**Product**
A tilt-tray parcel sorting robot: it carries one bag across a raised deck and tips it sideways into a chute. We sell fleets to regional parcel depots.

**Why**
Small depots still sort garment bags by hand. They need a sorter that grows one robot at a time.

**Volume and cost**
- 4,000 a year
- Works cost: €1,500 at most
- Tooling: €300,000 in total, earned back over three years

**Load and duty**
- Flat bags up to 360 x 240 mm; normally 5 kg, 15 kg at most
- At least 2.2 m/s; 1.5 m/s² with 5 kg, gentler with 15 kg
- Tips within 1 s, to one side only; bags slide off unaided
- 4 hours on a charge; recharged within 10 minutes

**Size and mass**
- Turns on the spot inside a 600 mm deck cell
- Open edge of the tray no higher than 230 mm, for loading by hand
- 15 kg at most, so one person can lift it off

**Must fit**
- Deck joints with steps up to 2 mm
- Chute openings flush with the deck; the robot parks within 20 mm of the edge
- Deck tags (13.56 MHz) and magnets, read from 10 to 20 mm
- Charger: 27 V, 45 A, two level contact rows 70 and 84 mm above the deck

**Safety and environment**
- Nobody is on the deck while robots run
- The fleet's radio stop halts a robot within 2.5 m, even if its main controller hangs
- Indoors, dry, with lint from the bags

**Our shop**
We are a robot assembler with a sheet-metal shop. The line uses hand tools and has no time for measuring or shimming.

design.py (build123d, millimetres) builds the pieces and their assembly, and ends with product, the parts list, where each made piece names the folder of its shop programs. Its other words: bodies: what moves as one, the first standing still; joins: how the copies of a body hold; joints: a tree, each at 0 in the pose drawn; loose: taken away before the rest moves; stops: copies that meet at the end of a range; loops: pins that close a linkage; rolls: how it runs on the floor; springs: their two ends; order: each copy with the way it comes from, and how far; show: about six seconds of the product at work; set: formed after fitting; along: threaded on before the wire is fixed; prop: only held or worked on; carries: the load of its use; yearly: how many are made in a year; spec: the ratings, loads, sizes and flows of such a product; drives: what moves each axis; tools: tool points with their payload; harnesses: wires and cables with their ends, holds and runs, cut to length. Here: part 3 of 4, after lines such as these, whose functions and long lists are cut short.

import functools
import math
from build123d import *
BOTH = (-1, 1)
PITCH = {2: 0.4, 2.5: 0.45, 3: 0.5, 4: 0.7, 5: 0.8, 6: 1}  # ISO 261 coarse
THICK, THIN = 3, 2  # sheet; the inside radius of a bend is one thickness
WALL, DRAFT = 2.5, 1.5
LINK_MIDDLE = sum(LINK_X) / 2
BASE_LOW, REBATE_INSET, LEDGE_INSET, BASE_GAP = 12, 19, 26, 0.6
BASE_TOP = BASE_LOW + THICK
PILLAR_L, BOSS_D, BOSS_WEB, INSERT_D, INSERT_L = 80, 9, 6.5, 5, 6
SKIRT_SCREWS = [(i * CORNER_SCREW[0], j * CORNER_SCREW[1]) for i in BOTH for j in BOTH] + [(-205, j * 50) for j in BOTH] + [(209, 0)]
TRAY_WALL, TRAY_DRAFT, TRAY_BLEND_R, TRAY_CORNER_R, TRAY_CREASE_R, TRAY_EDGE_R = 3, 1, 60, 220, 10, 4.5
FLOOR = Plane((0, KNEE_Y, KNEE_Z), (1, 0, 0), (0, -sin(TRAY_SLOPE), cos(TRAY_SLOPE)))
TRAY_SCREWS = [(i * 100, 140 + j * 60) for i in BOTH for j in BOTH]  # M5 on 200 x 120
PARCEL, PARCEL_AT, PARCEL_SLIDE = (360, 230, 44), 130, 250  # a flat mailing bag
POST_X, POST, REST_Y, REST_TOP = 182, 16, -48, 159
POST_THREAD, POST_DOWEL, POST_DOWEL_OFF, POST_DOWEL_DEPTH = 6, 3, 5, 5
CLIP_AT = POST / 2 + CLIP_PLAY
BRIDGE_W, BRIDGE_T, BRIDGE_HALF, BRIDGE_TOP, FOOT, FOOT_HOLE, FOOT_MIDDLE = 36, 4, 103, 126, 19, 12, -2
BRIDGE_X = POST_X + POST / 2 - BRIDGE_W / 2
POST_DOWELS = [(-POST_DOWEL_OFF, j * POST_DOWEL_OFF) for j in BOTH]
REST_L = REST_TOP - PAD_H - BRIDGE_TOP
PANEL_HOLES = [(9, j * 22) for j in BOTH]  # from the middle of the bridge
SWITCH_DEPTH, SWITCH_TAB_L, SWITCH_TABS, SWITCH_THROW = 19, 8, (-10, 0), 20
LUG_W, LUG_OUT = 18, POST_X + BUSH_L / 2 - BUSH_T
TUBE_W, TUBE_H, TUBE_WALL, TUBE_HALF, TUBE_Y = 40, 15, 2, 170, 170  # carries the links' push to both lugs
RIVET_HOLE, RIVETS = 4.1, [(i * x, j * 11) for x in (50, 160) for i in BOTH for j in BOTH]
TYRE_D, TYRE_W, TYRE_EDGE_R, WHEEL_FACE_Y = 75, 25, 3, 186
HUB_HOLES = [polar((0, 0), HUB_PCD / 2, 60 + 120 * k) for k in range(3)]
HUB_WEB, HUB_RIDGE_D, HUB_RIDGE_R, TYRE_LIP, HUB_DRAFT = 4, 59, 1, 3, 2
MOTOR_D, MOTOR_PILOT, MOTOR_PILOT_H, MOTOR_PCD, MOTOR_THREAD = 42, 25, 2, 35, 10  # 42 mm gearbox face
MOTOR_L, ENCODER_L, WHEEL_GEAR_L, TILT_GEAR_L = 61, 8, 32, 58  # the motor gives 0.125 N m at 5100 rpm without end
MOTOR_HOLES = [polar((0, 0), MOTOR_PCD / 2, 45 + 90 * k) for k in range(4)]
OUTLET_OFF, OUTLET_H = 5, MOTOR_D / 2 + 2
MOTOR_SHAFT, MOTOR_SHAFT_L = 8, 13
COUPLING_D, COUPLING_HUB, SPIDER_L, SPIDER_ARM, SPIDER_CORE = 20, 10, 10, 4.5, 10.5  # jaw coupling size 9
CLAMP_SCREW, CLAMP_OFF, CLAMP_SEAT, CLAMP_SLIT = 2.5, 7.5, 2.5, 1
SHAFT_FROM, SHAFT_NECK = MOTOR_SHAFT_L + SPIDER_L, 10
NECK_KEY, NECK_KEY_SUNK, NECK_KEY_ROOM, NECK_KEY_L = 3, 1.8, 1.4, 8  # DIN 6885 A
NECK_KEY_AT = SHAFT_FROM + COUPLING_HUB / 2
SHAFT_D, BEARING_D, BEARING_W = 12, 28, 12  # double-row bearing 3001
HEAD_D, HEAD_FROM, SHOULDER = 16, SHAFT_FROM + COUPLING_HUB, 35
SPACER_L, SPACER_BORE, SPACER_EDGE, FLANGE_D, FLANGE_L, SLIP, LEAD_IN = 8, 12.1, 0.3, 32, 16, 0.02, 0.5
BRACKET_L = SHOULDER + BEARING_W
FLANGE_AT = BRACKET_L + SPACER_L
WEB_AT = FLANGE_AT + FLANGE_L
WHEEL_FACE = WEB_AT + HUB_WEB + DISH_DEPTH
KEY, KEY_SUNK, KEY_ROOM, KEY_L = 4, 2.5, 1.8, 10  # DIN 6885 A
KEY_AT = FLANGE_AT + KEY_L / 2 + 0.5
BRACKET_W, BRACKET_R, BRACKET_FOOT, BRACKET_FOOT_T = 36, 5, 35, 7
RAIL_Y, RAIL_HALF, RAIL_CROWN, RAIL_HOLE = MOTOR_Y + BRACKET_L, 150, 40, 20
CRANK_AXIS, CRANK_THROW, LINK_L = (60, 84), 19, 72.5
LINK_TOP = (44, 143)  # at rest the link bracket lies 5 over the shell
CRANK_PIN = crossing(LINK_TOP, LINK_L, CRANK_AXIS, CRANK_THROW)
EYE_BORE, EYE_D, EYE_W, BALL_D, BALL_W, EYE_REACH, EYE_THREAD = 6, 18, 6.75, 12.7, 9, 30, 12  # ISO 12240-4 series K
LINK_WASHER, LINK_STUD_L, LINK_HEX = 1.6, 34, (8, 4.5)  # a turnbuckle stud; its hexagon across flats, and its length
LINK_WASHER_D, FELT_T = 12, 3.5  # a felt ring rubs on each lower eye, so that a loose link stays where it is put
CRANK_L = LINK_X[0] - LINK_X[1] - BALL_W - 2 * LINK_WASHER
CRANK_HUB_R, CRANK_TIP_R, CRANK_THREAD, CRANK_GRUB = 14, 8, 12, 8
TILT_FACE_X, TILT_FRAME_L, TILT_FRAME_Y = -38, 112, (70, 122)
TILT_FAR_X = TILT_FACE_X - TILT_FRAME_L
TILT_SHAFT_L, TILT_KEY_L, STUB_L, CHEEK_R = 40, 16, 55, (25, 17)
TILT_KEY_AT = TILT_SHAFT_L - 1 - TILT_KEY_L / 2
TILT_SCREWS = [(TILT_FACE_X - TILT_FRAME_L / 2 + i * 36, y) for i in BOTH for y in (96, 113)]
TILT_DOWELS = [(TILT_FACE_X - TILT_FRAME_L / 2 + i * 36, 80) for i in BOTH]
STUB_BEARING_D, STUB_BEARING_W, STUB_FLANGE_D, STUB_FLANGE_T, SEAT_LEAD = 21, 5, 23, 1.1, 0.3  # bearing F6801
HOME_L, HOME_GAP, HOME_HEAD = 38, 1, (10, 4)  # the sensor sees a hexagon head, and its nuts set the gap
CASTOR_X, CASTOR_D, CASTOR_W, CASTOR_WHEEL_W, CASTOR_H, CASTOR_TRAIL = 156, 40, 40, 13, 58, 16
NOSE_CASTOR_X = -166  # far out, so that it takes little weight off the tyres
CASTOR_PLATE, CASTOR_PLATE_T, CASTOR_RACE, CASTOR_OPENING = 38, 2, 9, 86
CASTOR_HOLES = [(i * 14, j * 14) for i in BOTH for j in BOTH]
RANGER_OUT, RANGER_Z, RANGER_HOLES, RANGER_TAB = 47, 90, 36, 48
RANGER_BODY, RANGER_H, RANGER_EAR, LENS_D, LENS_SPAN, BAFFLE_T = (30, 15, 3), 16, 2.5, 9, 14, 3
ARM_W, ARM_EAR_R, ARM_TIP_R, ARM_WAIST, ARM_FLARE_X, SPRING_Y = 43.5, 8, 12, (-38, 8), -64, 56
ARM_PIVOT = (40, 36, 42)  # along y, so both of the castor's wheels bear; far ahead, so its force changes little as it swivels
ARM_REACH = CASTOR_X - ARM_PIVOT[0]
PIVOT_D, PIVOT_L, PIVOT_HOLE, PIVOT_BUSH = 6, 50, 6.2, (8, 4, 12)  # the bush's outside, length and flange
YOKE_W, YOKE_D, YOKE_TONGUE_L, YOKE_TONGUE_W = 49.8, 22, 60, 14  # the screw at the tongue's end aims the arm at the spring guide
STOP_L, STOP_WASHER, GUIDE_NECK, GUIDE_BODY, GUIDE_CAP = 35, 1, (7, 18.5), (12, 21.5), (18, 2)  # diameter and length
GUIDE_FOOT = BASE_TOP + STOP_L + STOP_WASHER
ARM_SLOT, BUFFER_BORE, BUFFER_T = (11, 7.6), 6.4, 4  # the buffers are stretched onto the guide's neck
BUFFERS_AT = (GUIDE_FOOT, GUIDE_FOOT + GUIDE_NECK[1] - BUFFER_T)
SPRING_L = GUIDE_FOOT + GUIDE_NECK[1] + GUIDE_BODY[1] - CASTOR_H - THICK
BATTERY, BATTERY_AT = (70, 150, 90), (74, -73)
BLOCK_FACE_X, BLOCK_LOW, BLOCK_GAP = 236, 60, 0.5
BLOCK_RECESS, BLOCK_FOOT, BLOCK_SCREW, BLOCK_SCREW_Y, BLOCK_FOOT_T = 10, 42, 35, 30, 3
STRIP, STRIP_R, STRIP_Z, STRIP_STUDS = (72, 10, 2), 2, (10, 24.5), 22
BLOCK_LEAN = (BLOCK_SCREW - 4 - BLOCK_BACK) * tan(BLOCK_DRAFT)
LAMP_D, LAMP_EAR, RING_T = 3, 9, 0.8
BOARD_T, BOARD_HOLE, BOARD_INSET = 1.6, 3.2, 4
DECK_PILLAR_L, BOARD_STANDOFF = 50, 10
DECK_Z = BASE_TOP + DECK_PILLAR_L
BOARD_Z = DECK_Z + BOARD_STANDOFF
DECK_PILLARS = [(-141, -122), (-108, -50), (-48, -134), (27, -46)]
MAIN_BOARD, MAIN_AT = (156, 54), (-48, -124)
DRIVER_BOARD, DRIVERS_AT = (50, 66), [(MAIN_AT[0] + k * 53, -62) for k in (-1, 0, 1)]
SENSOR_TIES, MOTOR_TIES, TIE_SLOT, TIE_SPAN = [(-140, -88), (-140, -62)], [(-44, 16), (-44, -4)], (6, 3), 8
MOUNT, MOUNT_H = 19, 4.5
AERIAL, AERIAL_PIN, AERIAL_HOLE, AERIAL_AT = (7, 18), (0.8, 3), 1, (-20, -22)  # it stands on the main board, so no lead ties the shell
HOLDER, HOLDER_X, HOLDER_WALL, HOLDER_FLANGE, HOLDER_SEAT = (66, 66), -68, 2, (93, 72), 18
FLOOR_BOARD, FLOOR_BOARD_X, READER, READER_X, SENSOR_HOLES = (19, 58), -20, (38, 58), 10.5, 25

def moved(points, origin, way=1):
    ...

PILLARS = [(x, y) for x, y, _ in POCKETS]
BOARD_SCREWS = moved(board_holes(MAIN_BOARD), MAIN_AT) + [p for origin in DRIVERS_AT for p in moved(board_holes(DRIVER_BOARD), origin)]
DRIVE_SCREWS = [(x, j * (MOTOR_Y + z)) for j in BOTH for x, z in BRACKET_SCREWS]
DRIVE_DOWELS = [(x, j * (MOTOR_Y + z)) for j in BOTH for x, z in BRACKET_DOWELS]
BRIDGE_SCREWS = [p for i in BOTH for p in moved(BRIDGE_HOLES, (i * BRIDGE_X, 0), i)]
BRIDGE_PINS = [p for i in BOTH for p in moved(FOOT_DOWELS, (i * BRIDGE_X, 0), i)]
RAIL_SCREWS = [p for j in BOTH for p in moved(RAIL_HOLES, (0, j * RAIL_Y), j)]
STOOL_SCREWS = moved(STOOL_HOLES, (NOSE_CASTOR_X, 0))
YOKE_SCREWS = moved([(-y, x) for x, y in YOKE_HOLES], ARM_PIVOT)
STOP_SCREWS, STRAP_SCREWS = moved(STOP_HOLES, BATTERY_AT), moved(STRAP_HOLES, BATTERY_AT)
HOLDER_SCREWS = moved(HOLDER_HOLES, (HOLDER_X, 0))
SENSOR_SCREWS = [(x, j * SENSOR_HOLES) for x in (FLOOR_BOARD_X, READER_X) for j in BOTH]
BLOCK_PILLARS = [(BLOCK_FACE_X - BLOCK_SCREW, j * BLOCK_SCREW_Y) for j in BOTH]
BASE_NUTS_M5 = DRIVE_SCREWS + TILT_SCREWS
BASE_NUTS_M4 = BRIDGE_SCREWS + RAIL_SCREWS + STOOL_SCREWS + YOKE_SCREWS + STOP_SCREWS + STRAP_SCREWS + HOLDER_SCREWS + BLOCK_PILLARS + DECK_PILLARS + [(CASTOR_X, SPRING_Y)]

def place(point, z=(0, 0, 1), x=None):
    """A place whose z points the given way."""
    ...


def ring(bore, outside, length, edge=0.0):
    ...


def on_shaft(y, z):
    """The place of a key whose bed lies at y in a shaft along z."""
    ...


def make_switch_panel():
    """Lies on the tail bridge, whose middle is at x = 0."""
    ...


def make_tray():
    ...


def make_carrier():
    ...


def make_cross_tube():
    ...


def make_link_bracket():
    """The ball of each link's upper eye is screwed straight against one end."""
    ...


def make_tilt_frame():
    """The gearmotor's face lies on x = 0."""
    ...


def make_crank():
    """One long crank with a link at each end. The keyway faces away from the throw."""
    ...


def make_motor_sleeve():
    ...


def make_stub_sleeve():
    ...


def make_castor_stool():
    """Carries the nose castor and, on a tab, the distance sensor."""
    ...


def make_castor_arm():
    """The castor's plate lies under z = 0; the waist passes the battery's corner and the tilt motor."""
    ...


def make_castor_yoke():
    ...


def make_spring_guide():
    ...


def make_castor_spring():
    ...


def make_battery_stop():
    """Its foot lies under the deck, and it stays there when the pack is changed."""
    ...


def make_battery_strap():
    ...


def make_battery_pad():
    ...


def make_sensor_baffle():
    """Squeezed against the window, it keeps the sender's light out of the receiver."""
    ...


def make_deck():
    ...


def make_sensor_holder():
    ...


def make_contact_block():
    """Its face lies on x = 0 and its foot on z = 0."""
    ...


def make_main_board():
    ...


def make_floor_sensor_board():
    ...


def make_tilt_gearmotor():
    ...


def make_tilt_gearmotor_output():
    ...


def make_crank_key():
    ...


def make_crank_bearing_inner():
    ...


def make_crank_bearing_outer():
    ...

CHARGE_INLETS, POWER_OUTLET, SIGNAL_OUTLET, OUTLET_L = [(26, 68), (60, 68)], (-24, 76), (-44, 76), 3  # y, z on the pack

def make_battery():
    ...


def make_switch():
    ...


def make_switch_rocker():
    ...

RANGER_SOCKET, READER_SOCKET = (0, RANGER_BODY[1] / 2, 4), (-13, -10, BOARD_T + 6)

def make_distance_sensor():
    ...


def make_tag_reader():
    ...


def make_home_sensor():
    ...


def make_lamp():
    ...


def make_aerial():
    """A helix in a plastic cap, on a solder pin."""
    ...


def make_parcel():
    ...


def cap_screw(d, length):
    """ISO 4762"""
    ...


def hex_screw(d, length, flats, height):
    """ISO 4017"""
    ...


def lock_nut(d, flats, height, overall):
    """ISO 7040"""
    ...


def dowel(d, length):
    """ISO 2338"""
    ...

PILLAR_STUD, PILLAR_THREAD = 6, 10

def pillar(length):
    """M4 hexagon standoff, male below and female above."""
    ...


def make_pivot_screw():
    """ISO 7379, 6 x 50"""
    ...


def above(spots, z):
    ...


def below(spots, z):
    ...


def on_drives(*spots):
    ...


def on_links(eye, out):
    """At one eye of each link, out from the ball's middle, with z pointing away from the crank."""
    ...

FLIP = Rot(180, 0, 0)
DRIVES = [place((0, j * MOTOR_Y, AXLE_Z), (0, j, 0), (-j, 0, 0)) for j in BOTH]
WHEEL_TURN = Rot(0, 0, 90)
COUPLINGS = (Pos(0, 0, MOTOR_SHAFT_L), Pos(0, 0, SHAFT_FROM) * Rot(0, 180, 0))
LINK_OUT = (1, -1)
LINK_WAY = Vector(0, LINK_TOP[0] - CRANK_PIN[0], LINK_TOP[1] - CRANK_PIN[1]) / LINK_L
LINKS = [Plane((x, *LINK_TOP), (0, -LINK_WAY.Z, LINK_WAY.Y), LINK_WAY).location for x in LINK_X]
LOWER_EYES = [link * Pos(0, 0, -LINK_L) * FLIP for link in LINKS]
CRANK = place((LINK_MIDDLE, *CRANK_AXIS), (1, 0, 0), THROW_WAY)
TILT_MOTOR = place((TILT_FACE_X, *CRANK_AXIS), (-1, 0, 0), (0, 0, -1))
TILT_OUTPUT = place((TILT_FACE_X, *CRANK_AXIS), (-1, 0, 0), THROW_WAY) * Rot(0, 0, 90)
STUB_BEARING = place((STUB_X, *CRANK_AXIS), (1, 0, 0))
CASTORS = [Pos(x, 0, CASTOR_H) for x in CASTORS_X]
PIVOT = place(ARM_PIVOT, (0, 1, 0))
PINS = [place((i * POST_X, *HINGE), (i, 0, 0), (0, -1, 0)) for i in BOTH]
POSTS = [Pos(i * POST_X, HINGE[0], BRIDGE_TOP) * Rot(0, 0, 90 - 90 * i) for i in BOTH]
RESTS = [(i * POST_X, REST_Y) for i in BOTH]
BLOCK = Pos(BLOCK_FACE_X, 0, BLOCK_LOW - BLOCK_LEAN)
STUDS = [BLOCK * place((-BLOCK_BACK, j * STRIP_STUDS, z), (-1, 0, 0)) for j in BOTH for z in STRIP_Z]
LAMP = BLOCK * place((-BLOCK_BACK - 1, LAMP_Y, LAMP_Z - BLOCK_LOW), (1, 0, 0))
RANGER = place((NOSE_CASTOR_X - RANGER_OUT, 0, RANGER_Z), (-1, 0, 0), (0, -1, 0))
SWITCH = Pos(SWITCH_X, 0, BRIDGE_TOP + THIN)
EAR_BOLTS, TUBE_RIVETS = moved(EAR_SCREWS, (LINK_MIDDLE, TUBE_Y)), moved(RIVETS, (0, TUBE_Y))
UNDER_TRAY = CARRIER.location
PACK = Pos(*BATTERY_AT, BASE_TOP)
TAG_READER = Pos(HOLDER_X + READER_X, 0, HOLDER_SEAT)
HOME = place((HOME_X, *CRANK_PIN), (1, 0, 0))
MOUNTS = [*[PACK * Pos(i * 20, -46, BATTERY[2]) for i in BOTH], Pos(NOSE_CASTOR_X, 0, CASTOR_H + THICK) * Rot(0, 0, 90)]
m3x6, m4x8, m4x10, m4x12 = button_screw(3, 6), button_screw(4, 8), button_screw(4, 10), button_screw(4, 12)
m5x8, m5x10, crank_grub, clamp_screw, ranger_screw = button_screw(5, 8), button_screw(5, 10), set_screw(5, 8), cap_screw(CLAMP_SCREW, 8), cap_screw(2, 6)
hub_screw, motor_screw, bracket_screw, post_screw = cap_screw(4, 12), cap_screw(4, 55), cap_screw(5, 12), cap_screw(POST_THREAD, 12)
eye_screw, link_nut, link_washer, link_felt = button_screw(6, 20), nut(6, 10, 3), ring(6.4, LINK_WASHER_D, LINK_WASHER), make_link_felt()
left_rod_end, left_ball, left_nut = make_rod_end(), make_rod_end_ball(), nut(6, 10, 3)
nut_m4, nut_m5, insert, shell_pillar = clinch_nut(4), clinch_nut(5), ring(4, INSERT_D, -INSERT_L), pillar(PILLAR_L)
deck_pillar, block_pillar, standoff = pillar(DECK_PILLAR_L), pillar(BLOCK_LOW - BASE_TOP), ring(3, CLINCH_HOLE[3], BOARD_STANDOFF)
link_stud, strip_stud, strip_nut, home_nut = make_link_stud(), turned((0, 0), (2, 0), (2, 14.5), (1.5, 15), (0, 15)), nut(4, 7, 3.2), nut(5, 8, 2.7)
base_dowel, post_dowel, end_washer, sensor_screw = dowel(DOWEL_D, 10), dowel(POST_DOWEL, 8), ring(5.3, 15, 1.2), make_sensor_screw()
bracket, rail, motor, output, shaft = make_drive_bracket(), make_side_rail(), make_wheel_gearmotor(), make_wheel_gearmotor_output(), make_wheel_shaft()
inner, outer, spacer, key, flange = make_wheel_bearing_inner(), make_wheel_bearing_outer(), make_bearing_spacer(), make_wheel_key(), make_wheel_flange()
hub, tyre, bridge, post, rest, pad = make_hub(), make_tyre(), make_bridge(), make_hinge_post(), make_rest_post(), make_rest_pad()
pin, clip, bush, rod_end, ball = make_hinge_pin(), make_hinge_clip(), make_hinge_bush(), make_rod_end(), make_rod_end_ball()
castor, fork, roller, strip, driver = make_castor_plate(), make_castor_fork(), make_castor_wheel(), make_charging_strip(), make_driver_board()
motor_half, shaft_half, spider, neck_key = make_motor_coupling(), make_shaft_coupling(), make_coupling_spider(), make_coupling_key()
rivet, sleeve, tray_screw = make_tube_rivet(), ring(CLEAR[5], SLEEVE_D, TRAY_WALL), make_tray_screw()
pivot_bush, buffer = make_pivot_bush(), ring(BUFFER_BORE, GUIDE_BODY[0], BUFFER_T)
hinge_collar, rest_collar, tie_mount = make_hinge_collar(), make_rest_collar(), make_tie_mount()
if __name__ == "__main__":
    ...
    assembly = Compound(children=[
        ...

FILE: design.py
        *[p * base_dowel for p in above(DRIVE_DOWELS, BASE_LOW)],  # Drive dowel
        *[p * bracket_screw for p in above(DRIVE_SCREWS, BASE_TOP + BRACKET_FOOT_T)],  # Drive screw
        *[p * motor for p in DRIVES],  # Wheel gearmotor
        *[p * output for p in DRIVES],  # Wheel gearmotor output
        *[p * shaft for p in DRIVES],  # Wheel shaft
        *[p * motor_half for p in on_drives(COUPLINGS[0])],  # Motor coupling
        *[p * spider for p in on_drives(COUPLINGS[0])],  # Coupling spider
        *[p * shaft_half for p in on_drives(COUPLINGS[1])],  # Shaft coupling
        *[p * place((CLAMP_SEAT, -CLAMP_OFF, -COUPLING_HUB / 2), (1, 0, 0)) * clamp_screw for p in on_drives(*COUPLINGS)],  # Coupling screw
        *[p * neck_key for p in on_drives(on_shaft(SHAFT_NECK / 2 - NECK_KEY_SUNK, NECK_KEY_AT))],  # Coupling key
        *[p * inner for p in on_drives(Pos(0, 0, SHOULDER))],  # Wheel bearing inner
        *[p * outer for p in on_drives(Pos(0, 0, SHOULDER))],  # Wheel bearing outer
        *[p * spacer for p in on_drives(Pos(0, 0, BRACKET_L))],  # Bearing spacer
        *[Pos(0, j * RAIL_Y, BASE_TOP) * Rot(0, 0, 90 - 90 * j) * rail for j in BOTH],  # Side rail
        *[p * m4x8 for p in above(RAIL_SCREWS, BASE_TOP + THIN)],  # Rail screw
        *[p * motor_screw for p in on_drives(*above(MOTOR_HOLES, BRACKET_L + THIN))],  # Wheel motor screw
        *[p * key for p in on_drives(on_shaft(SHAFT_D / 2 - KEY_SUNK, KEY_AT))],  # Wheel key
        *[p * flange for p in on_drives(Pos(0, 0, FLANGE_AT) * WHEEL_TURN)],  # Wheel flange

        *[p * hub for p in on_drives(Pos(0, 0, WHEEL_FACE - TYRE_W) * WHEEL_TURN)],  # Hub
        *[p * tyre for p in on_drives(Pos(0, 0, WHEEL_FACE - TYRE_W) * WHEEL_TURN)],  # Tyre
        *[p * hub_screw for p in on_drives(*[WHEEL_TURN * q for q in above(HUB_HOLES, WEB_AT + HUB_WEB)])],  # Hub screw
        *[p * end_washer for p in on_drives(Pos(0, 0, WEB_AT + HUB_WEB))],  # End washer
        *[p * m5x10 for p in on_drives(Pos(0, 0, WEB_AT + HUB_WEB + 1.2))],  # End screw

        Location((NOSE_CASTOR_X, 0, BASE_TOP)) * make_castor_stool(),  # Castor stool-1
        *[p * m4x8 for p in above(STOOL_SCREWS, BASE_TOP + THICK)],  # Stool screw
        Location((*ARM_PIVOT[:2], BASE_TOP), 90) * make_castor_yoke(),  # Castor yoke-1
        *[p * m4x8 for p in above(YOKE_SCREWS, BASE_TOP + THIN)],  # Yoke screw
        CASTORS[1] * make_castor_arm(),  # Castor arm-1
        *[PIVOT * side * Pos(0, 0, ARM_W / 2) * pivot_bush for side in (FLIP, Pos(0, 0, 0))],  # Pivot bush
        PIVOT * FLIP * Pos(0, 0, YOKE_W / 2) * make_pivot_screw(),  # Pivot screw-1
        PIVOT * Pos(0, 0, PIVOT_L - YOKE_W / 2) * lock_nut(5, 8, 4.7, 6.2),  # Pivot nut-1
        Location((CASTOR_X, SPRING_Y, BASE_TOP)) * pillar(STOP_L),  # Stop pillar-1
        Location((CASTOR_X, SPRING_Y, BASE_TOP + STOP_L)) * ring(4.3, 12, STOP_WASHER),  # Stop washer-1
        Location((CASTOR_X, SPRING_Y, GUIDE_FOOT)) * make_spring_guide(),  # Spring guide-1
        *[Pos(CASTOR_X, SPRING_Y, z) * buffer for z in BUFFERS_AT],  # Arm buffer
        Location((CASTOR_X, SPRING_Y, CASTOR_H + THICK)) * make_castor_spring(),  # Castor spring-1
        Location((CASTOR_X, SPRING_Y, CASTOR_H + THICK + SPRING_L + GUIDE_CAP[1])) * cap_screw(4, 50),  # Guide screw-1
        *[p * castor for p in CASTORS],  # Castor plate
        *[p * fork for p in CASTORS],  # Castor fork
        *[p * place((CASTOR_TRAIL, j * CASTOR_W / 2, CASTOR_D / 2 - CASTOR_H), (0, j, 0)) * roller for p in CASTORS for j in BOTH],  # Castor wheel
        *[p * q * nut_m4 for p in CASTORS for q in above(CASTOR_HOLES, THICK)],  # Castor nut
        *[p * q * m4x8 for p in CASTORS for q in below(CASTOR_HOLES, -CASTOR_PLATE_T)],  # Castor screw

        Location((TILT_FACE_X, 0, BASE_TOP)) * make_tilt_frame(),  # Tilt frame-1
        *[p * m5x8 for p in above(TILT_SCREWS, BASE_TOP + THICK)],  # Tilt frame screw
        *[p * base_dowel for p in above(TILT_DOWELS, BASE_LOW)],  # Tilt frame dowel
        TILT_MOTOR * make_tilt_gearmotor(),  # Tilt gearmotor-1
        TILT_OUTPUT * make_tilt_gearmotor_output(),  # Tilt gearmotor output-1
        *[TILT_MOTOR * p * m4x10 for p in above(MOTOR_HOLES, THICK)],  # Tilt motor screw
        CRANK * Pos(0, 0, CRANK_L / 2) * make_motor_sleeve(),  # Motor sleeve-1
        TILT_OUTPUT * on_shaft(SHAFT_D / 2 - KEY_SUNK, TILT_KEY_AT) * make_crank_key(),  # Crank key-1
        CRANK * make_crank(),  # Crank-1
        STUB_BEARING * Pos(0, 0, STUB_BEARING_W) * make_stub_sleeve(),  # Stub sleeve-1
        *[CRANK * place((0, SHAFT_D / 2 + 8, k * (CRANK_L / 2 - CRANK_GRUB)), (0, 1, 0)) * crank_grub for k in LINK_OUT],  # Crank set screw
        STUB_BEARING * dowel(SHAFT_D - SLIP, STUB_L),  # Crank stub-1
        STUB_BEARING * make_crank_bearing_inner(),  # Crank bearing inner-1
        STUB_BEARING * make_crank_bearing_outer(),  # Crank bearing outer-1
        *[p * rod_end for p in LINKS],  # Rod end
        *[p * Rot(90, 0, 0) * ball for p in LINKS],  # Rod end ball
        *[p * Pos(0, 0, -EYE_REACH) * FLIP * link_nut for p in LINKS],  # Link nut
        *[p * Pos(0, 0, -LINK_L / 2) * link_stud for p in LINKS],  # Link stud
        *[p * Pos(0, 0, -EYE_REACH) * FLIP * left_nut for p in LOWER_EYES],  # Left-hand link nut
        *[p * left_rod_end for p in LOWER_EYES],  # Left-hand rod end
        *[p * Rot(90, 0, 0) * left_ball for p in LOWER_EYES],  # Left-hand rod end ball
        *[p * link_washer for p in on_links(CRANK_PIN, -BALL_W / 2 - LINK_WASHER)],  # Link washer
        *[p * link_felt for p in on_links(CRANK_PIN, -BALL_W / 2 - LINK_WASHER)],  # Link felt
        on_links(CRANK_PIN, BALL_W / 2)[0] * eye_screw,  # Crank screw-1
        on_links(CRANK_PIN, BALL_W / 2)[1] * hex_screw(EYE_BORE, 20, *HOME_HEAD),  # Crank hex screw-1
        *[p * eye_screw for p in on_links(LINK_TOP, BALL_W / 2)],  # Ear screw
        HOME * make_home_sensor(),  # Home sensor-1
        *[place((TILT_FAR_X + (1 + i) * THICK / 2, *CRANK_PIN), (i, 0, 0)) * home_nut for i in BOTH],  # Home sensor nut

        *[Pos(i * BRIDGE_X, 0, BASE_TOP) * Rot(0, 0, 90 - 90 * i) * bridge for i in BOTH],  # Bridge
        *[p * m4x10 for p in above(BRIDGE_SCREWS, BASE_TOP + BRIDGE_T)],  # Bridge screw
        *[p * base_dowel for p in above(BRIDGE_PINS, BASE_LOW)],  # Bridge dowel
        *[p * post for p in POSTS],  # Hinge post
        *[p * q * post_dowel for p in POSTS for q in below(POST_DOWELS, POST_DOWEL_DEPTH)],  # Post dowel
        *[p * Pos(0, 0, -BRIDGE_T) * FLIP * post_screw for p in POSTS],  # Post screw
        *[p * rest for p in above(RESTS, BRIDGE_TOP)],  # Rest post
        *[p * m4x12 for p in below(RESTS, BRIDGE_TOP - BRIDGE_T)],  # Rest screw
        *[p * pad for p in above(RESTS, BRIDGE_TOP + REST_L)],  # Rest pad
        *[p * pin for p in PINS],  # Hinge pin
        *[p * side * Pos(0, 0, CLIP_AT) * clip for p in PINS for side in (Pos(0, 0, 0), FLIP)],  # Hinge clip
        *[p * Pos(0, 0, LUG_OUT - POST_X) * bush for p in PINS],  # Hinge bush
        UNDER_TRAY * make_carrier(),  # Carrier-1
        *[UNDER_TRAY * p * nut_m5 for p in below(TRAY_SCREWS, -THICK)],  # Tray nut
        UNDER_TRAY * Pos(0, TUBE_Y, -THICK - TUBE_H / 2) * make_cross_tube(),  # Cross tube-1
        *[UNDER_TRAY * p * rivet for p in above(TUBE_RIVETS, 0)],  # Tube rivet
        UNDER_TRAY * Pos(LINK_MIDDLE, TUBE_Y, -THICK - TUBE_H) * FLIP * make_link_bracket(),  # Link bracket-1
        *[UNDER_TRAY * p * m5x10 for p in above(EAR_BOLTS, TUBE_WALL - THICK - TUBE_H)],  # Link bracket screw
        Location((0, 0, 0)) * make_tray(),  # Tray-1
        *[UNDER_TRAY * p * sleeve for p in above(TRAY_SCREWS, 0)],  # Tray sleeve
        *[UNDER_TRAY * p * tray_screw for p in above(TRAY_SCREWS, TRAY_WALL)],  # Tray screw

        PACK * make_battery(),  # Battery-1
        Location((*BATTERY_AT, BASE_TOP)) * make_battery_stop(),  # Battery stop-1
        *[p * m4x8 for p in above(STOP_SCREWS, BASE_TOP + THIN)],  # Battery stop screw
        Location((*BATTERY_AT, BASE_TOP + BATTERY[2])) * make_battery_pad(),  # Battery pad-1
        Location((*BATTERY_AT, BASE_TOP)) * make_battery_strap(),  # Battery strap-1
        *[p * m4x8 for p in above(STRAP_SCREWS, BASE_TOP + THIN)],  # Strap screw
        *[p * block_pillar for p in above(BLOCK_PILLARS, BASE_TOP)],  # Block pillar
        BLOCK * make_contact_block(),  # Contact block-1
        *[p * m4x10 for p in above(BLOCK_PILLARS, BLOCK_LOW + BLOCK_FOOT_T - 2 * BLOCK_LEAN)],  # Block screw
        *[BLOCK * place((-BLOCK_RECESS, 0, z), (1, 0, 0)) * strip for z in STRIP_Z],  # Charging strip
        *[p * Pos(0, 0, -WALL - STRIP[2]) * strip_stud for p in STUDS],  # Strip stud
        *[p * strip_nut for p in STUDS + [q * Pos(0, 0, 3.2 + RING_T) for q in STUDS]],  # Strip nut
        LAMP * make_lamp(),  # Lamp-1
        Location((BRIDGE_X, 0, BRIDGE_TOP)) * make_switch_panel(),  # Switch panel-1
        *[p * m3x6 for p in below(moved(PANEL_HOLES, (BRIDGE_X, 0)), BRIDGE_TOP - BRIDGE_T)],  # Panel screw
        SWITCH * make_switch(),  # Switch-1
        SWITCH * make_switch_rocker(),  # Switch rocker-1

        *[p * deck_pillar for p in above(DECK_PILLARS, BASE_TOP)],  # Deck pillar
        Location((0, 0, DECK_Z)) * make_deck(),  # Deck-1
        *[p * m4x10 for p in above(DECK_PILLARS, DECK_Z + THICK)],  # Deck screw
        *[p * standoff for p in above(BOARD_SCREWS, DECK_Z)],  # Board standoff
        Location((*MAIN_AT, BOARD_Z)) * make_main_board(),  # Main board-1
        *[p * driver for p in above(DRIVERS_AT, BOARD_Z)],  # Driver board
        *[p * m3x6 for p in above(BOARD_SCREWS, BOARD_Z + BOARD_T)],  # Board screw
        Location((HOLDER_X, 0, 0)) * make_sensor_holder(),  # Sensor holder-1
        *[p * m4x8 for p in above(HOLDER_SCREWS, BASE_TOP + HOLDER_WALL)],  # Holder screw
        Location((HOLDER_X + FLOOR_BOARD_X, 0, HOLDER_SEAT)) * make_floor_sensor_board(),  # Floor sensor board-1
        TAG_READER * make_tag_reader(),  # Tag reader-1
        *[p * sensor_screw for p in above(moved(SENSOR_SCREWS, (HOLDER_X, 0)), HOLDER_SEAT + BOARD_T)],  # Sensor screw
        RANGER * make_distance_sensor(),  # Distance sensor-1
        *[RANGER * Pos(i * RANGER_HOLES / 2, 0, RANGER_EAR) * ranger_screw for i in BOTH],  # Distance sensor screw
        RANGER * Pos(0, 0, RANGER_H) * make_sensor_baffle(),  # Sensor baffle-1
        Location((*MAIN_AT, BOARD_Z + BOARD_T)) * Pos(*AERIAL_AT) * make_aerial(),  # Aerial-1
        *[p * tie_mount for p in MOUNTS],  # Tie mount
        FLOOR.location * Pos(0, PARCEL_AT, TRAY_WALL) * make_parcel(),  # Parcel-1
    ])


# ---------------------------------------------------------------- product

def each(name, *numbers):
    return [f"{name}-{k}" for k in numbers]


def every(name, count, first=1):
    return each(name, *range(first, first + count))


def made(name, material, finish):
    return {name: {"folder": name.lower().replace(" ", "_"), "material": material, "finish": finish}}


def standard(size, *names, finish="zinc steel"):
    return {name: {"bought": size, "finish": finish} for name in names}


def unit(name, material, finish, grams, *threads):
    return {"bought": name, "material": material, "finish": finish, "grams": grams, **({"threads": list(threads)} if threads else {})}


def thread(male, d, start, end, at=(0, 0), pitch=None, **more):
    return {"male": male, "d": d, "pitch": pitch or PITCH[d], "from": [*at, start], "to": [*at, end], **more}


def pillar_unit(length):
    return unit(f"hexagon standoff M4 x {length}, male-female, 7 across flats, steel", "zinc steel", "zinc steel", round(length / 3),
                thread(True, 4, 0, -PILLAR_STUD), thread(False, 4, length, length - PILLAR_THREAD))


def put(copies, way=(0, 0, 1), travel=30):
    return {"put": [copies] if isinstance(copies, str) else copies, "from": list(way), "travel": travel}


def group(name, *steps):
    return {"group": name, "steps": list(steps)}


def joined(copies, to, how):
    return [[copy, to, how] for copy in copies]


def hinge(name, on, moves, point, axis, **more):
    return {"name": name, "type": "hinge", "on": on, "moves": moves, "at": list(point), "axis": list(axis), **more}


ABOVE, BELOW, NOSE, TAIL, ACROSS, BACK = (0, 0, 1), (0, 0, -1), (-1, 0, 0), (1, 0, 0), (0, 1, 0), (0, -1, 0)
FLOOR_UP, FLOOR_DOWN = tuple(FLOOR.z_dir), tuple(-FLOOR.z_dir)
MOTOR_THREADS = [thread(False, 4, 0, -MOTOR_THREAD, spot) for spot in MOTOR_HOLES]
WHEEL_MOTOR = "brushless planetary gear motor 42 mm, 24 V, 67 W, 8:1, 640 rpm, rated 0.95 N m, peak 2.4 N m, Hall sensors and 1024-line magnetic encoder"
TILT_MOTOR_NAME = "brushless planetary gear motor 42 mm, 24 V, 67 W, 100:1, 51 rpm, rated 10 N m, peak 15 N m, Hall sensors and 1024-line magnetic encoder"
ROD_END, LEFT_ROD_END = "rod end SI6T/K, ISO 12240-4, M6 female", "rod end SIL6T/K, ISO 12240-4, M6 female, left-hand"
CASTOR = "twin-wheel swivel castor for guided vehicles, steel fork, 40 polyurethane wheels on ball bearings, 38 plate, 40 kg, 10 km/h"
WHEEL_BEARING = "double-row angular contact ball bearing 3001-2RS C3, 12 x 28 x 12"
CLAMP_THREAD = {"male": False, "d": CLAMP_SCREW, "pitch": PITCH[CLAMP_SCREW], "from": [-CLAMP_SLIT / 2, -CLAMP_OFF, -COUPLING_HUB / 2], "to": [-6.5, -CLAMP_OFF, -COUPLING_HUB / 2]}
ROCKER = "snap-in rocker switch, cut-out 30 x 11, panel to 5, on-off, 20 A 24 V DC"
STUB_BEARING_NAME = "flanged ball bearing F6801-2RS, 12 x 21 x 5"


def drive_steps(n):
    j, first = 2 * n - 3, 2 * n - 1
    out, back = (0, j, 0), (0, -j, 0)
    return [
        group(f"shaft {n}", {"put": [f"Wheel shaft-{n}"]}, put([f"Wheel bearing inner-{n}", f"Wheel bearing outer-{n}"], out, 60),
              put(f"Coupling key-{n}"), put(f"Shaft coupling-{n}", back), put(f"Coupling screw-{first + 1}", (j, 0, 0))),
        group(f"motor {n}", {"put": [f"Wheel gearmotor-{n}", f"Wheel gearmotor output-{n}"]}, put(f"Motor coupling-{n}", out), put(f"Coupling screw-{first}", (-j, 0, 0)),
              put(f"Coupling spider-{n}", out)),
        group(f"drive {n}", {"put": [f"Drive bracket-{n}"]}, put(every("Drive dowel", 2, first), BELOW), put(f"@shaft {n}", out, 50), put(f"Side rail-{n}", out, 35),
              put(f"@motor {n}", back), put(every("Wheel motor screw", 4, 4 * n - 3), out, 80),
              put(f"Bearing spacer-{n}", out, 50), put(f"Wheel key-{n}"), put(f"Wheel flange-{n}", out)),
        put(f"@drive {n}", ABOVE, 50)]


def wheel_steps(n):
    out = (0, 2 * n - 3, 0)
    return [group(f"wheel {n}", {"put": [f"Hub-{n}"]}, put(f"Tyre-{n}", out)), put(f"@wheel {n}", out, 40),  # the tyre is moulded on, not pushed on
            put(every("Hub screw", 3, 3 * n - 2), out), put(f"End washer-{n}", out), put(f"End screw-{n}", out)]


def castor_steps(n, carrier):
    return [{"put": [carrier]}, put(every("Castor nut", 4, 4 * n - 3)), put([f"Castor plate-{n}", f"Castor fork-{n}", *every("Castor wheel", 2, 2 * n - 1)], BELOW, 60),
            *[{"put": each("Castor screw", 4 * n - k, 4 * n - k - 2), "path": [[0, 0, -8.5], [0, j * 15, 0], [40, 0, 0]]} for k, j in ((1, -1), (0, 1))]]


def link_steps(n):
    up, down = tuple(LINK_WAY), tuple(-LINK_WAY)
    return group(f"link {n}", {"put": [f"Link stud-{n}"]}, put(f"Link nut-{n}", up), put(f"Left-hand link nut-{n}", down),
                 put([f"Rod end-{n}", f"Rod end ball-{n}"], up), put([f"Left-hand rod end-{n}", f"Left-hand rod end ball-{n}"], down))


def wheel_body(n):
    return [*[f"{name}-{n}" for name in ("Wheel shaft", "Wheel gearmotor output", "Motor coupling", "Coupling spider", "Shaft coupling", "Coupling key",
                                         "Wheel bearing inner", "Bearing spacer", "Wheel key", "Wheel flange", "Hub", "Tyre", "End washer", "End screw")],
            *every("Coupling screw", 2, 2 * n - 1), *every("Hub screw", 3, 3 * n - 2)]


def xyz(vector):
    return [round(v, 3) for v in vector]


def socket(board, ref, **more):
    return {"board": board, "ref": ref, **more}


def end(copy, by, frame, at, out, row=(1, 0, 0), **more):
    """A wire end on a bought unit, given in that unit's own frame."""
    plane = Plane(frame)
    out, row = (xyz(plane.from_local_coords(way) - plane.origin) for way in (out, row))
    return {"on": copy, "by": by, "at": xyz(plane.from_local_coords(at)), "out": out, "row": row, **more}


def deck_tie(spot, along, bundle):
    return {"tie": "Deck-1", "at": [*spot, DECK_Z + THICK + bundle / 2], "along": list(along)}


def mount_tie(n, bundle):
    plane = Plane(MOUNTS[n - 1])
    return {"tie": f"Tie mount-{n}", "at": xyz(plane.from_local_coords((0, 0, MOUNT_H + bundle / 2))), "along": xyz(plane.x_dir)}


def straight(nets, a, b, size, colours, amps, first=1):
    """Wires in the order of the pins; at a they begin with pin number first."""
    return [[net, f"{a}.{first + k}", f"{b}.{k + 1}", f"{size} {colour}", amps] for k, (net, colour) in enumerate(zip(nets.split(), colours.split()))]


def motor_leads(name, copy, frame, gear_l, driver, side, phase_way, feedback_way, ties=(None, None)):
    leads = [("phases", "J2", side, phase_way, "U V W", "1 mm2 silicone", "yellow green blue", MOTOR_AMPS),
             ("feedback", "J3", -side, feedback_way, "+5V HALL_U HALL_V HALL_W ENC_A ENC_B ENC_Z GND", "AWG26", "red yellow green blue white grey orange black", 0.05)]
    return [{"name": f"{name} {lead}", "after": WIRED, "holds": {"tie": tie} if tie else {},
             "ends": {"motor": end(copy, "lead", frame, (i * OUTLET_OFF, OUTLET_H, -gear_l - MOTOR_L), ACROSS, ABOVE), "driver": socket(f"Driver board-{driver}", ref, keyed=f"sleeve marked {driver}")},
             "runs": [{"via": ["motor", *way, "driver"], "cover": "braid"}], "wires": straight(nets, "motor", "driver", size, colours, amps)}
            for (lead, ref, i, way, nets, size, colours, amps), tie in zip(leads, ties)]


def jumpers(n):
    """Motor power, and CAN with the run signal and the logic's supply, from the main board to a driver; each is too short to reach another socket."""
    leads = [("power", n + 1, "J1", {"via": ["main", 36, "driver"]}, f"DRIVE{n}>+24V GND", "1 mm2 silicone", "red black", MOTOR_AMPS),
             ("CAN", n + 4, "J4", {"via": ["main", 42, "driver"], "cover": "twisted"}, f"ADDRESS{n}>ADDRESS RUN CANL CANH FUSED>LOGIC GND", "AWG24", "white blue green yellow red black", 0.05)]
    return [{"name": f"Driver {n} {lead}", "after": WIRED, "ends": {"main": socket(MAIN, f"J{main}"), "driver": socket(f"Driver board-{n}", ref, keyed="wired pin to pin, so either end fits")},
             "runs": [run], "wires": straight(nets, "main", "driver", size, colours, amps)} for lead, main, ref, run, nets, size, colours, amps in leads]


# Rails
#   charge, 27 V 45 A: both studs of each strip > "Charge 1" and "Charge 2", half each > the pack's two inlets, 30 A fuses and switch.
#     The switch is off, and the strips are dead, until the pack reports a charger (DOCKED) and the controller answers (CHARGE_ON)
#   dock, 27 V 0.4 A: a tap ahead of that switch > the pack's 1 A fuse and signal socket > "Supply" > J8 > a diode > the logic's rail,
#     so that the charger wakes the controller of a flat robot
#   battery, 24 V 12 A, and 20 A while both wheels are at their peak: the pack's 20 A fuse and outlet > "Supply" by way of the switch > main board J1
#   motors, 24 V, 3.8 A each and 10 A peak: relay K1 > soft start Q3 > 10 A fuses F1 to F3 > J2 to J4 > "Driver n power"
#   logic, 24 V 0.4 A, ahead of K1: fuse F4 > a diode > converters U3 and U4 of the main board (5 V 1 A, 3.3 V 0.3 A), and J5 to J7 >
#     "Driver n CAN" > each driver's own 12 V, 5 V and 3.3 V
# Stop
#   The platform's stop buttons end its enable telegram, which a receiver of its own, A2, checks. 0.07 s later RUN falls, and the drivers
#   brake the wheels in step on one ramp; after 1.6 s K1 drops. The controller cannot hold either, and has Q3 as its own cut-off
# Loads
#   right wheel: driver 1, left wheel: driver 2, tilt: driver 3; phases on J2, Hall sensors and encoder on J3, commands by "Driver n CAN"
#   magnet row, tag reader, distance sensor and home sensor: main board J9, by "Sensors"; lamp and the pack's signals: J8, by "Supply"
# On every XT plug, pin 1 is minus and pin 2 is plus.
MAIN, WIRED, MOTOR_AMPS, SUPPLY_AMPS, CHARGE_AMPS = "Main board-1", f"Board screw-{len(BOARD_SCREWS)}", 3.8, 12, 45
OUTLET_X = BATTERY[0] / 2 + OUTLET_L
HARNESSES = [
    *motor_leads("Left wheel", "Wheel gearmotor-1", DRIVES[0], WHEEL_GEAR_L, 2, 1, [115, [2, -17, 98], [-24, -20, 114]], [105, [-8, -24, 92], [-17, -50, 104]]),
    *motor_leads("Right wheel", "Wheel gearmotor-2", DRIVES[1], WHEEL_GEAR_L, 1, 1, [52, [-20, 20, 76], "tie", 115, [-85, 8, 90], [-99, -18, 110]],
                 [75, [-2, 8, 78], "tie", 120, [-74, -18, 92], [-79, -55, 104]], [deck_tie(MOTOR_TIES[0], NOSE, 6.4), deck_tie(MOTOR_TIES[1], NOSE, 4.4)]),
    *motor_leads("Tilt", "Tilt gearmotor-1", TILT_MOTOR, TILT_GEAR_L, 3, -1, [132, [66, 18, 93], [24, -12, 113]], [150, [68, 18, 80], [33, 0, 88], [29, -55, 99]]),
    *[harness for n in (1, 2, 3) for harness in jumpers(n)],
    {"name": "Sensors", "after": WIRED,
     "ends": {"main": socket(MAIN, "J9"), "magnets": socket("Floor sensor board-1", "J1"),
              "reader": end("Tag reader-1", "JST PH 4", TAG_READER, READER_SOCKET, ABOVE, ACROSS),
              "ranger": end("Distance sensor-1", "JST GH 4", RANGER, RANGER_SOCKET, ACROSS),
              "home": end("Home sensor-1", "lead", HOME, (0, 0, -HOME_L), BELOW)},
     "holds": {"t1": deck_tie(SENSOR_TIES[0], ACROSS, 6), "t2": deck_tie(SENSOR_TIES[1], ACROSS, 6), "t3": mount_tie(3, 3),
               "nose": {"at": [-140, -40, 72], "along": list(ACROSS)}, "floor": {"at": [-106, -10, 54], "along": [1, 0, -0.4]}},
     "runs": [{"via": ["main", 75, [-130, -120, 102], "t1", 26.5, "t2", 23, "nose"], "cover": "braid"}, {"via": ["nose", 55, "floor"], "cover": "braid"},
              ["floor", 35, "magnets"], {"via": ["floor", 52, "reader"], "cover": "twisted"},
              {"via": ["nose", 105, [-165, -12, 95], [-196, -2, 113], "ranger"], "cover": "twisted"},
              {"via": ["nose", 53, "t3", 102, [-176, 42, 74], [-186, 68, 78], "home"], "cover": "sleeve"}],
     "wires": [*straight("+3V3 MAGNET1 MAGNET2 MAGNET3 MAGNET4 MAGNET5 GND", "main", "magnets", "AWG26", "orange yellow green blue violet grey black", 0.02),
               *straight("+5V TAG_TX TAG_RX GND", "main", "reader", "AWG26", "red white green black", 0.06, 8),
               *straight("GND +5V", "main", "ranger", "AWG26", "black red", 0.14, 12), ["RANGE", "main.14", "ranger.4", "AWG26 green", 0.01],
               *straight("SENSOR_24V HOME GND", "main", "home", "AWG26", "brown black blue", 0.01, 15)]},
    *[{"name": f"Charge {n}", "after": "Block screw-2",
       "ends": {"pack": end("Battery-1", "XT90", PACK, (OUTLET_X, *inlet), TAIL, ABOVE, keyed="both are wired alike, so either fits", after="Strap screw-2"),
                **{pole: end(f"Strip nut-{k + 1}", "ring M4", STUDS[k], (0, 0, 3.2), NOSE, ABOVE) for k, pole in enumerate(("minus", "plus"), 2 * n - 2)}},
       "runs": [["pack", 102, [178, BATTERY_AT[1] + inlet[0], z], pole] for pole, z in (("minus", 78), ("plus", 88))],
       "wires": [["CHARGE-", "pack.1", "minus.1", "6 mm2 silicone black", CHARGE_AMPS / 2], ["CHARGE+", "pack.2", "plus.1", "6 mm2 silicone red", CHARGE_AMPS / 2]]}
      for n, inlet in enumerate(CHARGE_INLETS, 1)],
    {"name": "Supply", "after": "Strap screw-2",
     "ends": {"pack": end("Battery-1", "XT60", PACK, (OUTLET_X, *POWER_OUTLET), TAIL, ABOVE), "main": socket(MAIN, "J1"), "signal": socket(MAIN, "J8"),
              **{name: end("Switch-1", "flag 6.3", SWITCH, (0, y, -SWITCH_DEPTH - SWITCH_TAB_L / 2), NOSE, ACROSS) for name, y in zip(("out", "in"), SWITCH_TABS)},
              "control": end("Battery-1", "JST PH 4", PACK, (OUTLET_X, *SIGNAL_OUTLET), TAIL, ABOVE),
              "lamp": end("Lamp-1", "solder", LAMP, (0, 0, -4), BELOW, pitch=2.5)},
     "holds": {"t1": mount_tie(1, 9.5), "t2": mount_tie(2, 9.5), "split": {"at": [136, -106, 112], "along": [1, 1, -0.1]}, "fork": {"at": [160, -58, 105], "along": [0.4, 1, 0]}},
     "runs": [["main", 52, "t1"], ["signal", 65, "t1"], {"via": ["t1", 41, "t2", 47, "split"], "cover": "braid"}, {"via": ["split", 57, "fork"], "cover": "braid"},
              {"via": ["split", 35, "control"], "cover": "twisted"}, ["pack", 60, "fork"], ["fork", 85, "in"], ["fork", 74, "out"], {"via": ["fork", 65, "lamp"], "cover": "twisted"}],
     "wires": [["BATTERY", "pack.2", "in.1", "AWG12 silicone red", SUPPLY_AMPS], ["SWITCHED", "out.1", "main.2", "AWG12 silicone red", SUPPLY_AMPS],
               ["GND", "pack.1", "main.1", "AWG12 silicone black", SUPPLY_AMPS], *straight("LAMP LAMP_RETURN", "signal", "lamp", "AWG26", "green black", 0.01, 5),
               *straight("DOCK CHARGE_ON DOCKED GND", "signal", "control", "AWG26", "red orange white black", 0.4)]},
]


ENDS, CRANK_SCREWS = ("nose", "tail"), ["Crank screw-1", "Crank hex screw-1"]
COLLARS = every("Hinge collar", 2) + every("Rest collar", 2)
SET_RIVETS = every("Tube rivet", len(RIVETS))
LOAD_POINT = xyz(FLOOR.from_local_coords((0, PARCEL_AT, TRAY_WALL)))
ARM_RANGE = [round(math.degrees(gap / (ARM_REACH + GUIDE_BODY[0] / 2)), 2) for gap in (BUFFERS_AT[0] + BUFFER_T - CASTOR_H, BUFFERS_AT[1] - CASTOR_H - THICK)]

product = {
    "name": "Tilt-tray parcel sorting robot",
    "yearly": 4000,

    "pieces": {
        **made("Tray", "ABS", "#f5d90a plastic"), **made("Shell", "PC-ABS", "#f5d90a plastic"), **made("Skirt", "ABS", "black plastic"),
        **made("Window", "PC", "#121216 plastic"), **made("Slot flap", "rubber EPDM", "black rubber"), **made("Sensor baffle", "foam", "black foam"),
        **made("Hinge collar", "rubber EPDM", "black rubber"), **made("Rest collar", "rubber EPDM", "black rubber"), **made("Switch panel", "mild steel S235", "blackened steel"),
        **made("Base plate", "aluminium 5052-H32", "aluminium"), **made("Deck", "aluminium 5052-H32", "aluminium"),
        **made("Carrier", "aluminium 5052-H32", "#f5d90a paint"), **made("Cross tube", "aluminium 6063-T6", "black anodised"), **made("Link bracket", "aluminium 6061-T6", "black anodised"),
        **made("Hinge post", "aluminium 6061-T6", "black anodised"), **made("Rest post", "aluminium 6061-T6", "black anodised"),
        **made("Hinge pin", "free-cutting steel 11SMnPb30", "blackened steel"), **made("Crank", "aluminium 6061-T6", "aluminium"),
        **made("Bridge", "mild steel S235", "zinc steel"), **made("Tilt frame", "mild steel S235", "zinc steel"),
        **made("Castor stool", "mild steel S235", "zinc steel"), **made("Castor arm", "mild steel S235", "zinc steel"),
        **made("Castor yoke", "mild steel S235", "zinc steel"), **made("Battery strap", "mild steel S235", "zinc steel"), **made("Battery stop", "mild steel S235", "zinc steel"),
        **made("Spring guide", "free-cutting steel 11SMnPb30", "zinc steel"), **made("Castor spring", "spring steel", "steel"),
        **made("Drive bracket", "aluminium 6061-T6", "aluminium"), **made("Side rail", "galvanised steel DX51D", "zinc steel"),
        **made("Wheel shaft", "steel C45", "steel"), **made("Bearing spacer", "mild steel S235", "steel"),
        **made("Motor sleeve", "mild steel S235", "steel"), **made("Stub sleeve", "mild steel S235", "steel"),
        **made("Wheel flange", "aluminium 6061-T6", "aluminium"), **made("Hub", "aluminium A380", "aluminium"), **made("Tyre", "TPU", "#26262a rubber"),
        **made("Contact block", "PA6-GF30 V0", "black plastic"), **made("Charging strip", "copper", "nickel"),
        **made("Sensor holder", "ABS", "black plastic"), **made("Battery pad", "foam", "black foam"),
        **made("Main board", "FR4", "green"), **made("Driver board", "FR4", "green"), **made("Floor sensor board", "FR4", "green"),
        "Wheel gearmotor": unit(WHEEL_MOTOR, "steel", "steel", 720, *MOTOR_THREADS), "Wheel gearmotor output": unit(WHEEL_MOTOR, "steel C45", "steel", 12),
        "Tilt gearmotor": unit(TILT_MOTOR_NAME, "steel", "steel", 900, *MOTOR_THREADS), "Tilt gearmotor output": unit(TILT_MOTOR_NAME, "steel C45", "steel", 49),
        "Rod end": unit(ROD_END, "zinc steel", "zinc steel", 19.6, thread(False, 6, -EYE_REACH, EYE_THREAD - EYE_REACH)), "Rod end ball": unit(ROD_END, "bearing steel", "chrome", 5.4),
        "Left-hand rod end": unit(LEFT_ROD_END, "zinc steel", "zinc steel", 19.6, thread(False, 6, -EYE_REACH, EYE_THREAD - EYE_REACH, hand="left")),
        "Left-hand rod end ball": unit(LEFT_ROD_END, "bearing steel", "chrome", 5.4),
        "Left-hand link nut": unit("thin hexagon nut DIN439 M6, left-hand", "zinc steel", "zinc steel", 1.4, thread(False, 6, 0, 3, hand="left")),
        "Link stud": unit(f"turnbuckle stud M6 x {LINK_STUD_L}, right and left thread, {LINK_HEX[0]} across flats, steel", "zinc steel", "zinc steel", 7.5,
                          thread(True, 6, LINK_HEX[1] / 2, LINK_STUD_L / 2, hand="right"), thread(True, 6, -LINK_HEX[1] / 2, -LINK_STUD_L / 2, hand="left")),
        "Link felt": unit(f"felt washer {LINK_WASHER_D} x {EYE_D} x {FELT_T}, oiled", "felt", "grey felt", 0.16),
        "Castor plate": unit(CASTOR, "zinc steel", "zinc steel", 50), "Castor fork": unit(CASTOR, "zinc steel", "zinc steel", 62), "Castor wheel": unit(CASTOR, "polyurethane", "dark grey plastic", 22),
        "Wheel bearing inner": unit(WHEEL_BEARING, "bearing steel", "steel", 9), "Wheel bearing outer": unit(WHEEL_BEARING, "bearing steel", "steel", 21),
        **{f"{name} coupling": unit(f"jaw coupling half, size 9, clamping, bore {bore} with keyway", "aluminium", "aluminium", grams, CLAMP_THREAD)
           for name, bore, grams in (("Motor", MOTOR_SHAFT, 8), ("Shaft", SHAFT_NECK, 7))},
        "Coupling spider": unit("jaw coupling spider, size 9, backlash-free, 98 Shore A, rated 5 N m", "TPU", "red plastic", 1.6),
        "Crank bearing inner": unit(STUB_BEARING_NAME, "bearing steel", "steel", 2.5), "Crank bearing outer": unit(STUB_BEARING_NAME, "bearing steel", "steel", 4.5),
        "Switch": unit(ROCKER, "pa6", "black plastic", 6), "Switch rocker": unit(ROCKER, "pc", "#c0281e plastic", 2.5),
        "Battery": unit("lithium titanate battery pack 10S, 24 V 4.5 Ah, 10,000 cycles, 45 A charge, with protection and balancing board and thermistor, "
                        "XT60 outlet behind a 20 A fuse, two XT90 charge inlets behind a 30 A fuse each and a normally-off two-way switch, all switches in the plus line, "
                        "signal socket for charge enable, charger present and the inlets' voltage behind a 1 A fuse", "ABS", "#2a55a0 plastic", 2000),
        "Tag reader": unit("RFID reader module 13.56 MHz, 5 V 0.3 W, UART", "FR4", "#1f4fa0 plastic", 12),
        "Distance sensor": unit("infrared time-of-flight distance sensor TFmini-S, 0.1 to 12 m, 100 Hz, UART, 5 V 0.7 W", "ABS", "black plastic", 5),
        "Home sensor": unit("inductive proximity sensor M5, range 1.5 mm, NPN, 10 to 30 V", "stainless steel", "stainless steel", 5, thread(True, 5, 0, 5 - HOME_L, pitch=0.5)),
        "Aerial": unit("helical antenna 868 MHz in a plastic cap, 7 x 18, with solder pin", "ABS", "black plastic", 1),
        "Tie mount": unit("self-adhesive cable tie mount 19 x 19", "pa6", "white plastic", 0.7),
        "Parcel": {**unit("mailing bag with a shirt in it", "LDPE", "white plastic", 250), "prop": True},
        "Hinge bush": unit("flanged plain bush 8 x 10 x 5.5, flange 15, plastic", "filled pa6 with solid lubricant", "dark grey plastic", 0.37),
        "Pivot bush": unit("flanged plain bush 6 x 8 x 4, flange 12, plastic", "filled pa6 with solid lubricant", "dark grey plastic", 0.22),
        "Arm buffer": unit("rubber washer 6.4 x 12 x 4, NBR 70 Shore A", "rubber NBR", "black rubber", 0.4),
        "Tube rivet": {**unit("blind rivet ISO 15977, 4 x 10, aluminium with steel mandrel", "aluminium AlMg3.5", "aluminium", 0.8), "set": True},
        "Tray sleeve": unit("compression limiter M5, 5.5 x 8.5 x 3, steel", "zinc steel", "zinc steel", 0.8),
        "Tray screw": unit("flanged button head screw ISO 7380-2, M5 x 10", "zinc steel", "zinc steel", 2.8, thread(True, 5, 0, -10)),
        "Rest pad": unit("rubber foot with stud 15 x 10, M4 x 10, 9 kg", "rubber", "black rubber", 3.9, thread(True, 4, 0, -10)),
        "Pivot screw": unit("shoulder screw ISO7379 6 x 50, M5", "steel", "blackened steel", 15, thread(True, 5, -50, -59.5)),
        "Wheel key": unit("parallel key DIN6885 A 4 x 4 x 10, steel C45", "steel C45", "bright steel", 1.15),
        "Crank key": unit("parallel key DIN6885 A 4 x 4 x 16, steel C45", "steel C45", "bright steel", 1.9),
        "Coupling key": unit("parallel key DIN6885 A 3 x 3 x 8, steel C45", "steel C45", "bright steel", 0.5),
        "End washer": unit("large washer ISO7093 M5 x 15", "zinc steel", "zinc steel", 1.5), "Stop washer": unit("large washer ISO7093 M4 x 12", "zinc steel", "zinc steel", 0.8),
        "Shell pillar": pillar_unit(PILLAR_L), "Deck pillar": pillar_unit(DECK_PILLAR_L), "Block pillar": pillar_unit(BLOCK_LOW - BASE_TOP), "Stop pillar": pillar_unit(STOP_L),
        **standard("LED 3", "Lamp", finish="green plastic"),
        **standard("CLINCH M4", "Base nut M4", "Castor nut"), **standard("CLINCH M5", "Base nut M5", "Tray nut"),
        **standard("STANDOFF M3x10", "Board standoff"), **standard("INSERT M4x6", "Skirt insert", finish="brass"),
        **standard("STUD M4x15", "Strip stud", finish="brass"), **standard("ISO4032 M4", "Strip nut", finish="brass"),
        **standard("ISO7380 M3x6", "Board screw", "Panel screw"), **standard("TAPPING 2.2x6.5", "Sensor screw"),
        **standard("ISO7380 M4x8", "Stool screw", "Yoke screw", "Castor screw", "Rail screw", "Battery stop screw", "Strap screw", "Holder screw"),
        **standard("ISO7380 M4x10", "Shell screw", "Tilt motor screw", "Bridge screw", "Block screw", "Deck screw", finish="blackened steel"),
        **standard("ISO7380 M4x12", "Skirt screw", "Rest screw"), **standard("ISO7380 M5x8", "Tilt frame screw"), **standard("ISO7380 M5x10", "End screw", "Link bracket screw"),
        **standard("ISO7380 M6x20", "Crank screw", "Ear screw"), **standard("ISO4017 M6x20", "Crank hex screw"),
        **standard("ISO4762 M4x12", "Hub screw", finish="blackened steel"), **standard("ISO4762 M4x50", "Guide screw"), **standard("ISO4762 M4x55", "Wheel motor screw"),
        **standard("ISO4762 M5x12", "Drive screw"), **standard("ISO4762 M6x12", "Post screw"),
        **standard("ISO4762 M2x6", "Distance sensor screw"), **standard("ISO4762 M2.5x8", "Coupling screw"), **standard("ISO4026 M5x8", "Crank set screw"),
        **standard("ISO7040 M5", "Pivot nut"), **standard("ISO4035 M6", "Link nut"), **standard("ISO4035 M5x0.5", "Home sensor nut"),
        **standard("ISO7089 M6", "Link washer"), **standard("DIN6799 6", "Hinge clip", finish="blackened steel"),
        **standard("ISO2338 4x10", "Drive dowel", "Bridge dowel", "Tilt frame dowel", finish="steel"), **standard("ISO2338 3x8", "Post dowel", finish="steel"),
        **standard("ISO2338 12x55", "Crank stub", finish="steel"),  # h8
    },
    "bodies": {
        "chassis": ["Base plate-1"],
        "left wheel": wheel_body(1),
        "right wheel": wheel_body(2),
        "crank": ["Crank-1", "Tilt gearmotor output-1", "Crank key-1", "Motor sleeve-1", "Stub sleeve-1", "Crank stub-1", "Crank bearing inner-1", *every("Crank set screw", 2), *CRANK_SCREWS,
                  *every("Link washer", 2), *every("Link felt", 2), *every("Left-hand rod end ball", 2)],
        **{f"link {n}": [f"{name}-{n}" for name in ("Link stud", "Rod end", "Left-hand rod end", "Link nut", "Left-hand link nut")] for n in (1, 2)},
        "tray": ["Carrier-1", "Tray-1", "Cross tube-1", *SET_RIVETS, "Link bracket-1", *every("Tray nut", 4), *every("Tray sleeve", 4), *every("Tray screw", 4),
                 *every("Link bracket screw", 2), *every("Hinge bush", 2), *every("Ear screw", 2), *every("Rod end ball", 2)],
        "castor arm": ["Castor arm-1", "Castor plate-2", *every("Pivot bush", 2), *every("Castor nut", 4, 5), *every("Castor screw", 4, 5)],
        **{f"{side} castor": [f"Castor fork-{n}"] for n, side in enumerate(ENDS, 1)},
        **{f"castor wheel {n}": [f"Castor wheel-{n}"] for n in range(1, 5)},
        "rocker": ["Switch rocker-1"],
        "parcel": ["Parcel-1"],
    },
    "joins": [
        # Clinch nuts, standoffs and studs hold by sheet that flows into their undercut; they are drawn at their holes' size
        *joined(every("Base nut M4", len(BASE_NUTS_M4)) + every("Base nut M5", len(BASE_NUTS_M5)), "Base plate-1", "press"),
        *joined(every("Skirt insert", len(PILLARS + SKIRT_SCREWS)), "Skirt-1", "press"),  # knurled, and melted into the bosses
        *joined(every("Board standoff", len(BOARD_SCREWS)), "Deck-1", "press"),
        *joined(every("Castor nut", 4), "Castor stool-1", "press"), *joined(every("Castor nut", 4, 5), "Castor arm-1", "press"),
        *joined(every("Tray nut", 4), "Carrier-1", "press"),
        # The bushes are sold oversize for an H7 bore and are shut in by their forks; drawn as fitted
        *joined(every("Hinge bush", 2), "Carrier-1", "press"), *joined(every("Pivot bush", 2), "Castor arm-1", "press"),
        *joined(every("Tilt frame dowel", 2), "Tilt frame-1", "press"), *joined(every("Arm buffer", 2), "Spring guide-1", "press"),
        *joined(["Window-1", "Slot flap-1", *COLLARS], "Shell-1", "glue"), ["Aerial-1", "Main board-1", "solder"], ["Sensor baffle-1", "Distance sensor-1", "glue"],
        *joined(["Battery pad-1", *every("Tie mount", 2)], "Battery-1", "glue"), ["Tie mount-3", "Castor stool-1", "glue"],
        *[join for n in (1, 2) for join in (
            [f"Tyre-{n}", f"Hub-{n}", "overmould"], *joined(every("Post dowel", 2, 2 * n - 1), f"Hinge post-{n}", "press"),
            *joined(every("Drive dowel", 2, 2 * n - 1), f"Drive bracket-{n}", "press"), *joined(every("Bridge dowel", 2, 2 * n - 1), f"Bridge-{n}", "press"),
            [f"Motor coupling-{n}", f"Wheel gearmotor output-{n}", "clamp"], [f"Shaft coupling-{n}", f"Wheel shaft-{n}", "clamp"],
            [f"Wheel bearing inner-{n}", f"Wheel shaft-{n}", "press"], [f"Wheel bearing outer-{n}", f"Drive bracket-{n}", "press"],
            *joined(each("Strip stud", n, n + 2), f"Charging strip-{n}", "press"))],
        ["Lamp-1", "Contact block-1", "glue"], ["Switch-1", "Switch panel-1", "snap"],
        ["Crank bearing outer-1", "Tilt frame-1", "glue"], ["Crank bearing inner-1", "Crank stub-1", "glue"],  # retaining compound
        *[join for n in (1, 2) for join in ([f"End screw-{n}", f"Wheel shaft-{n}", "glue"], *joined(every("Hub screw", 3, 3 * n - 2), f"Wheel flange-{n}", "glue"))],
        *joined(every("Crank set screw", 2) + CRANK_SCREWS, "Crank-1", "glue"), ["Guide screw-1", "Stop pillar-1", "glue"],
        *joined(every("Ear screw", 2) + every("Link bracket screw", 2), "Link bracket-1", "glue"), *[[f"Tray screw-{n}", f"Tray nut-{n}", "glue"] for n in range(1, 5)],
    ],
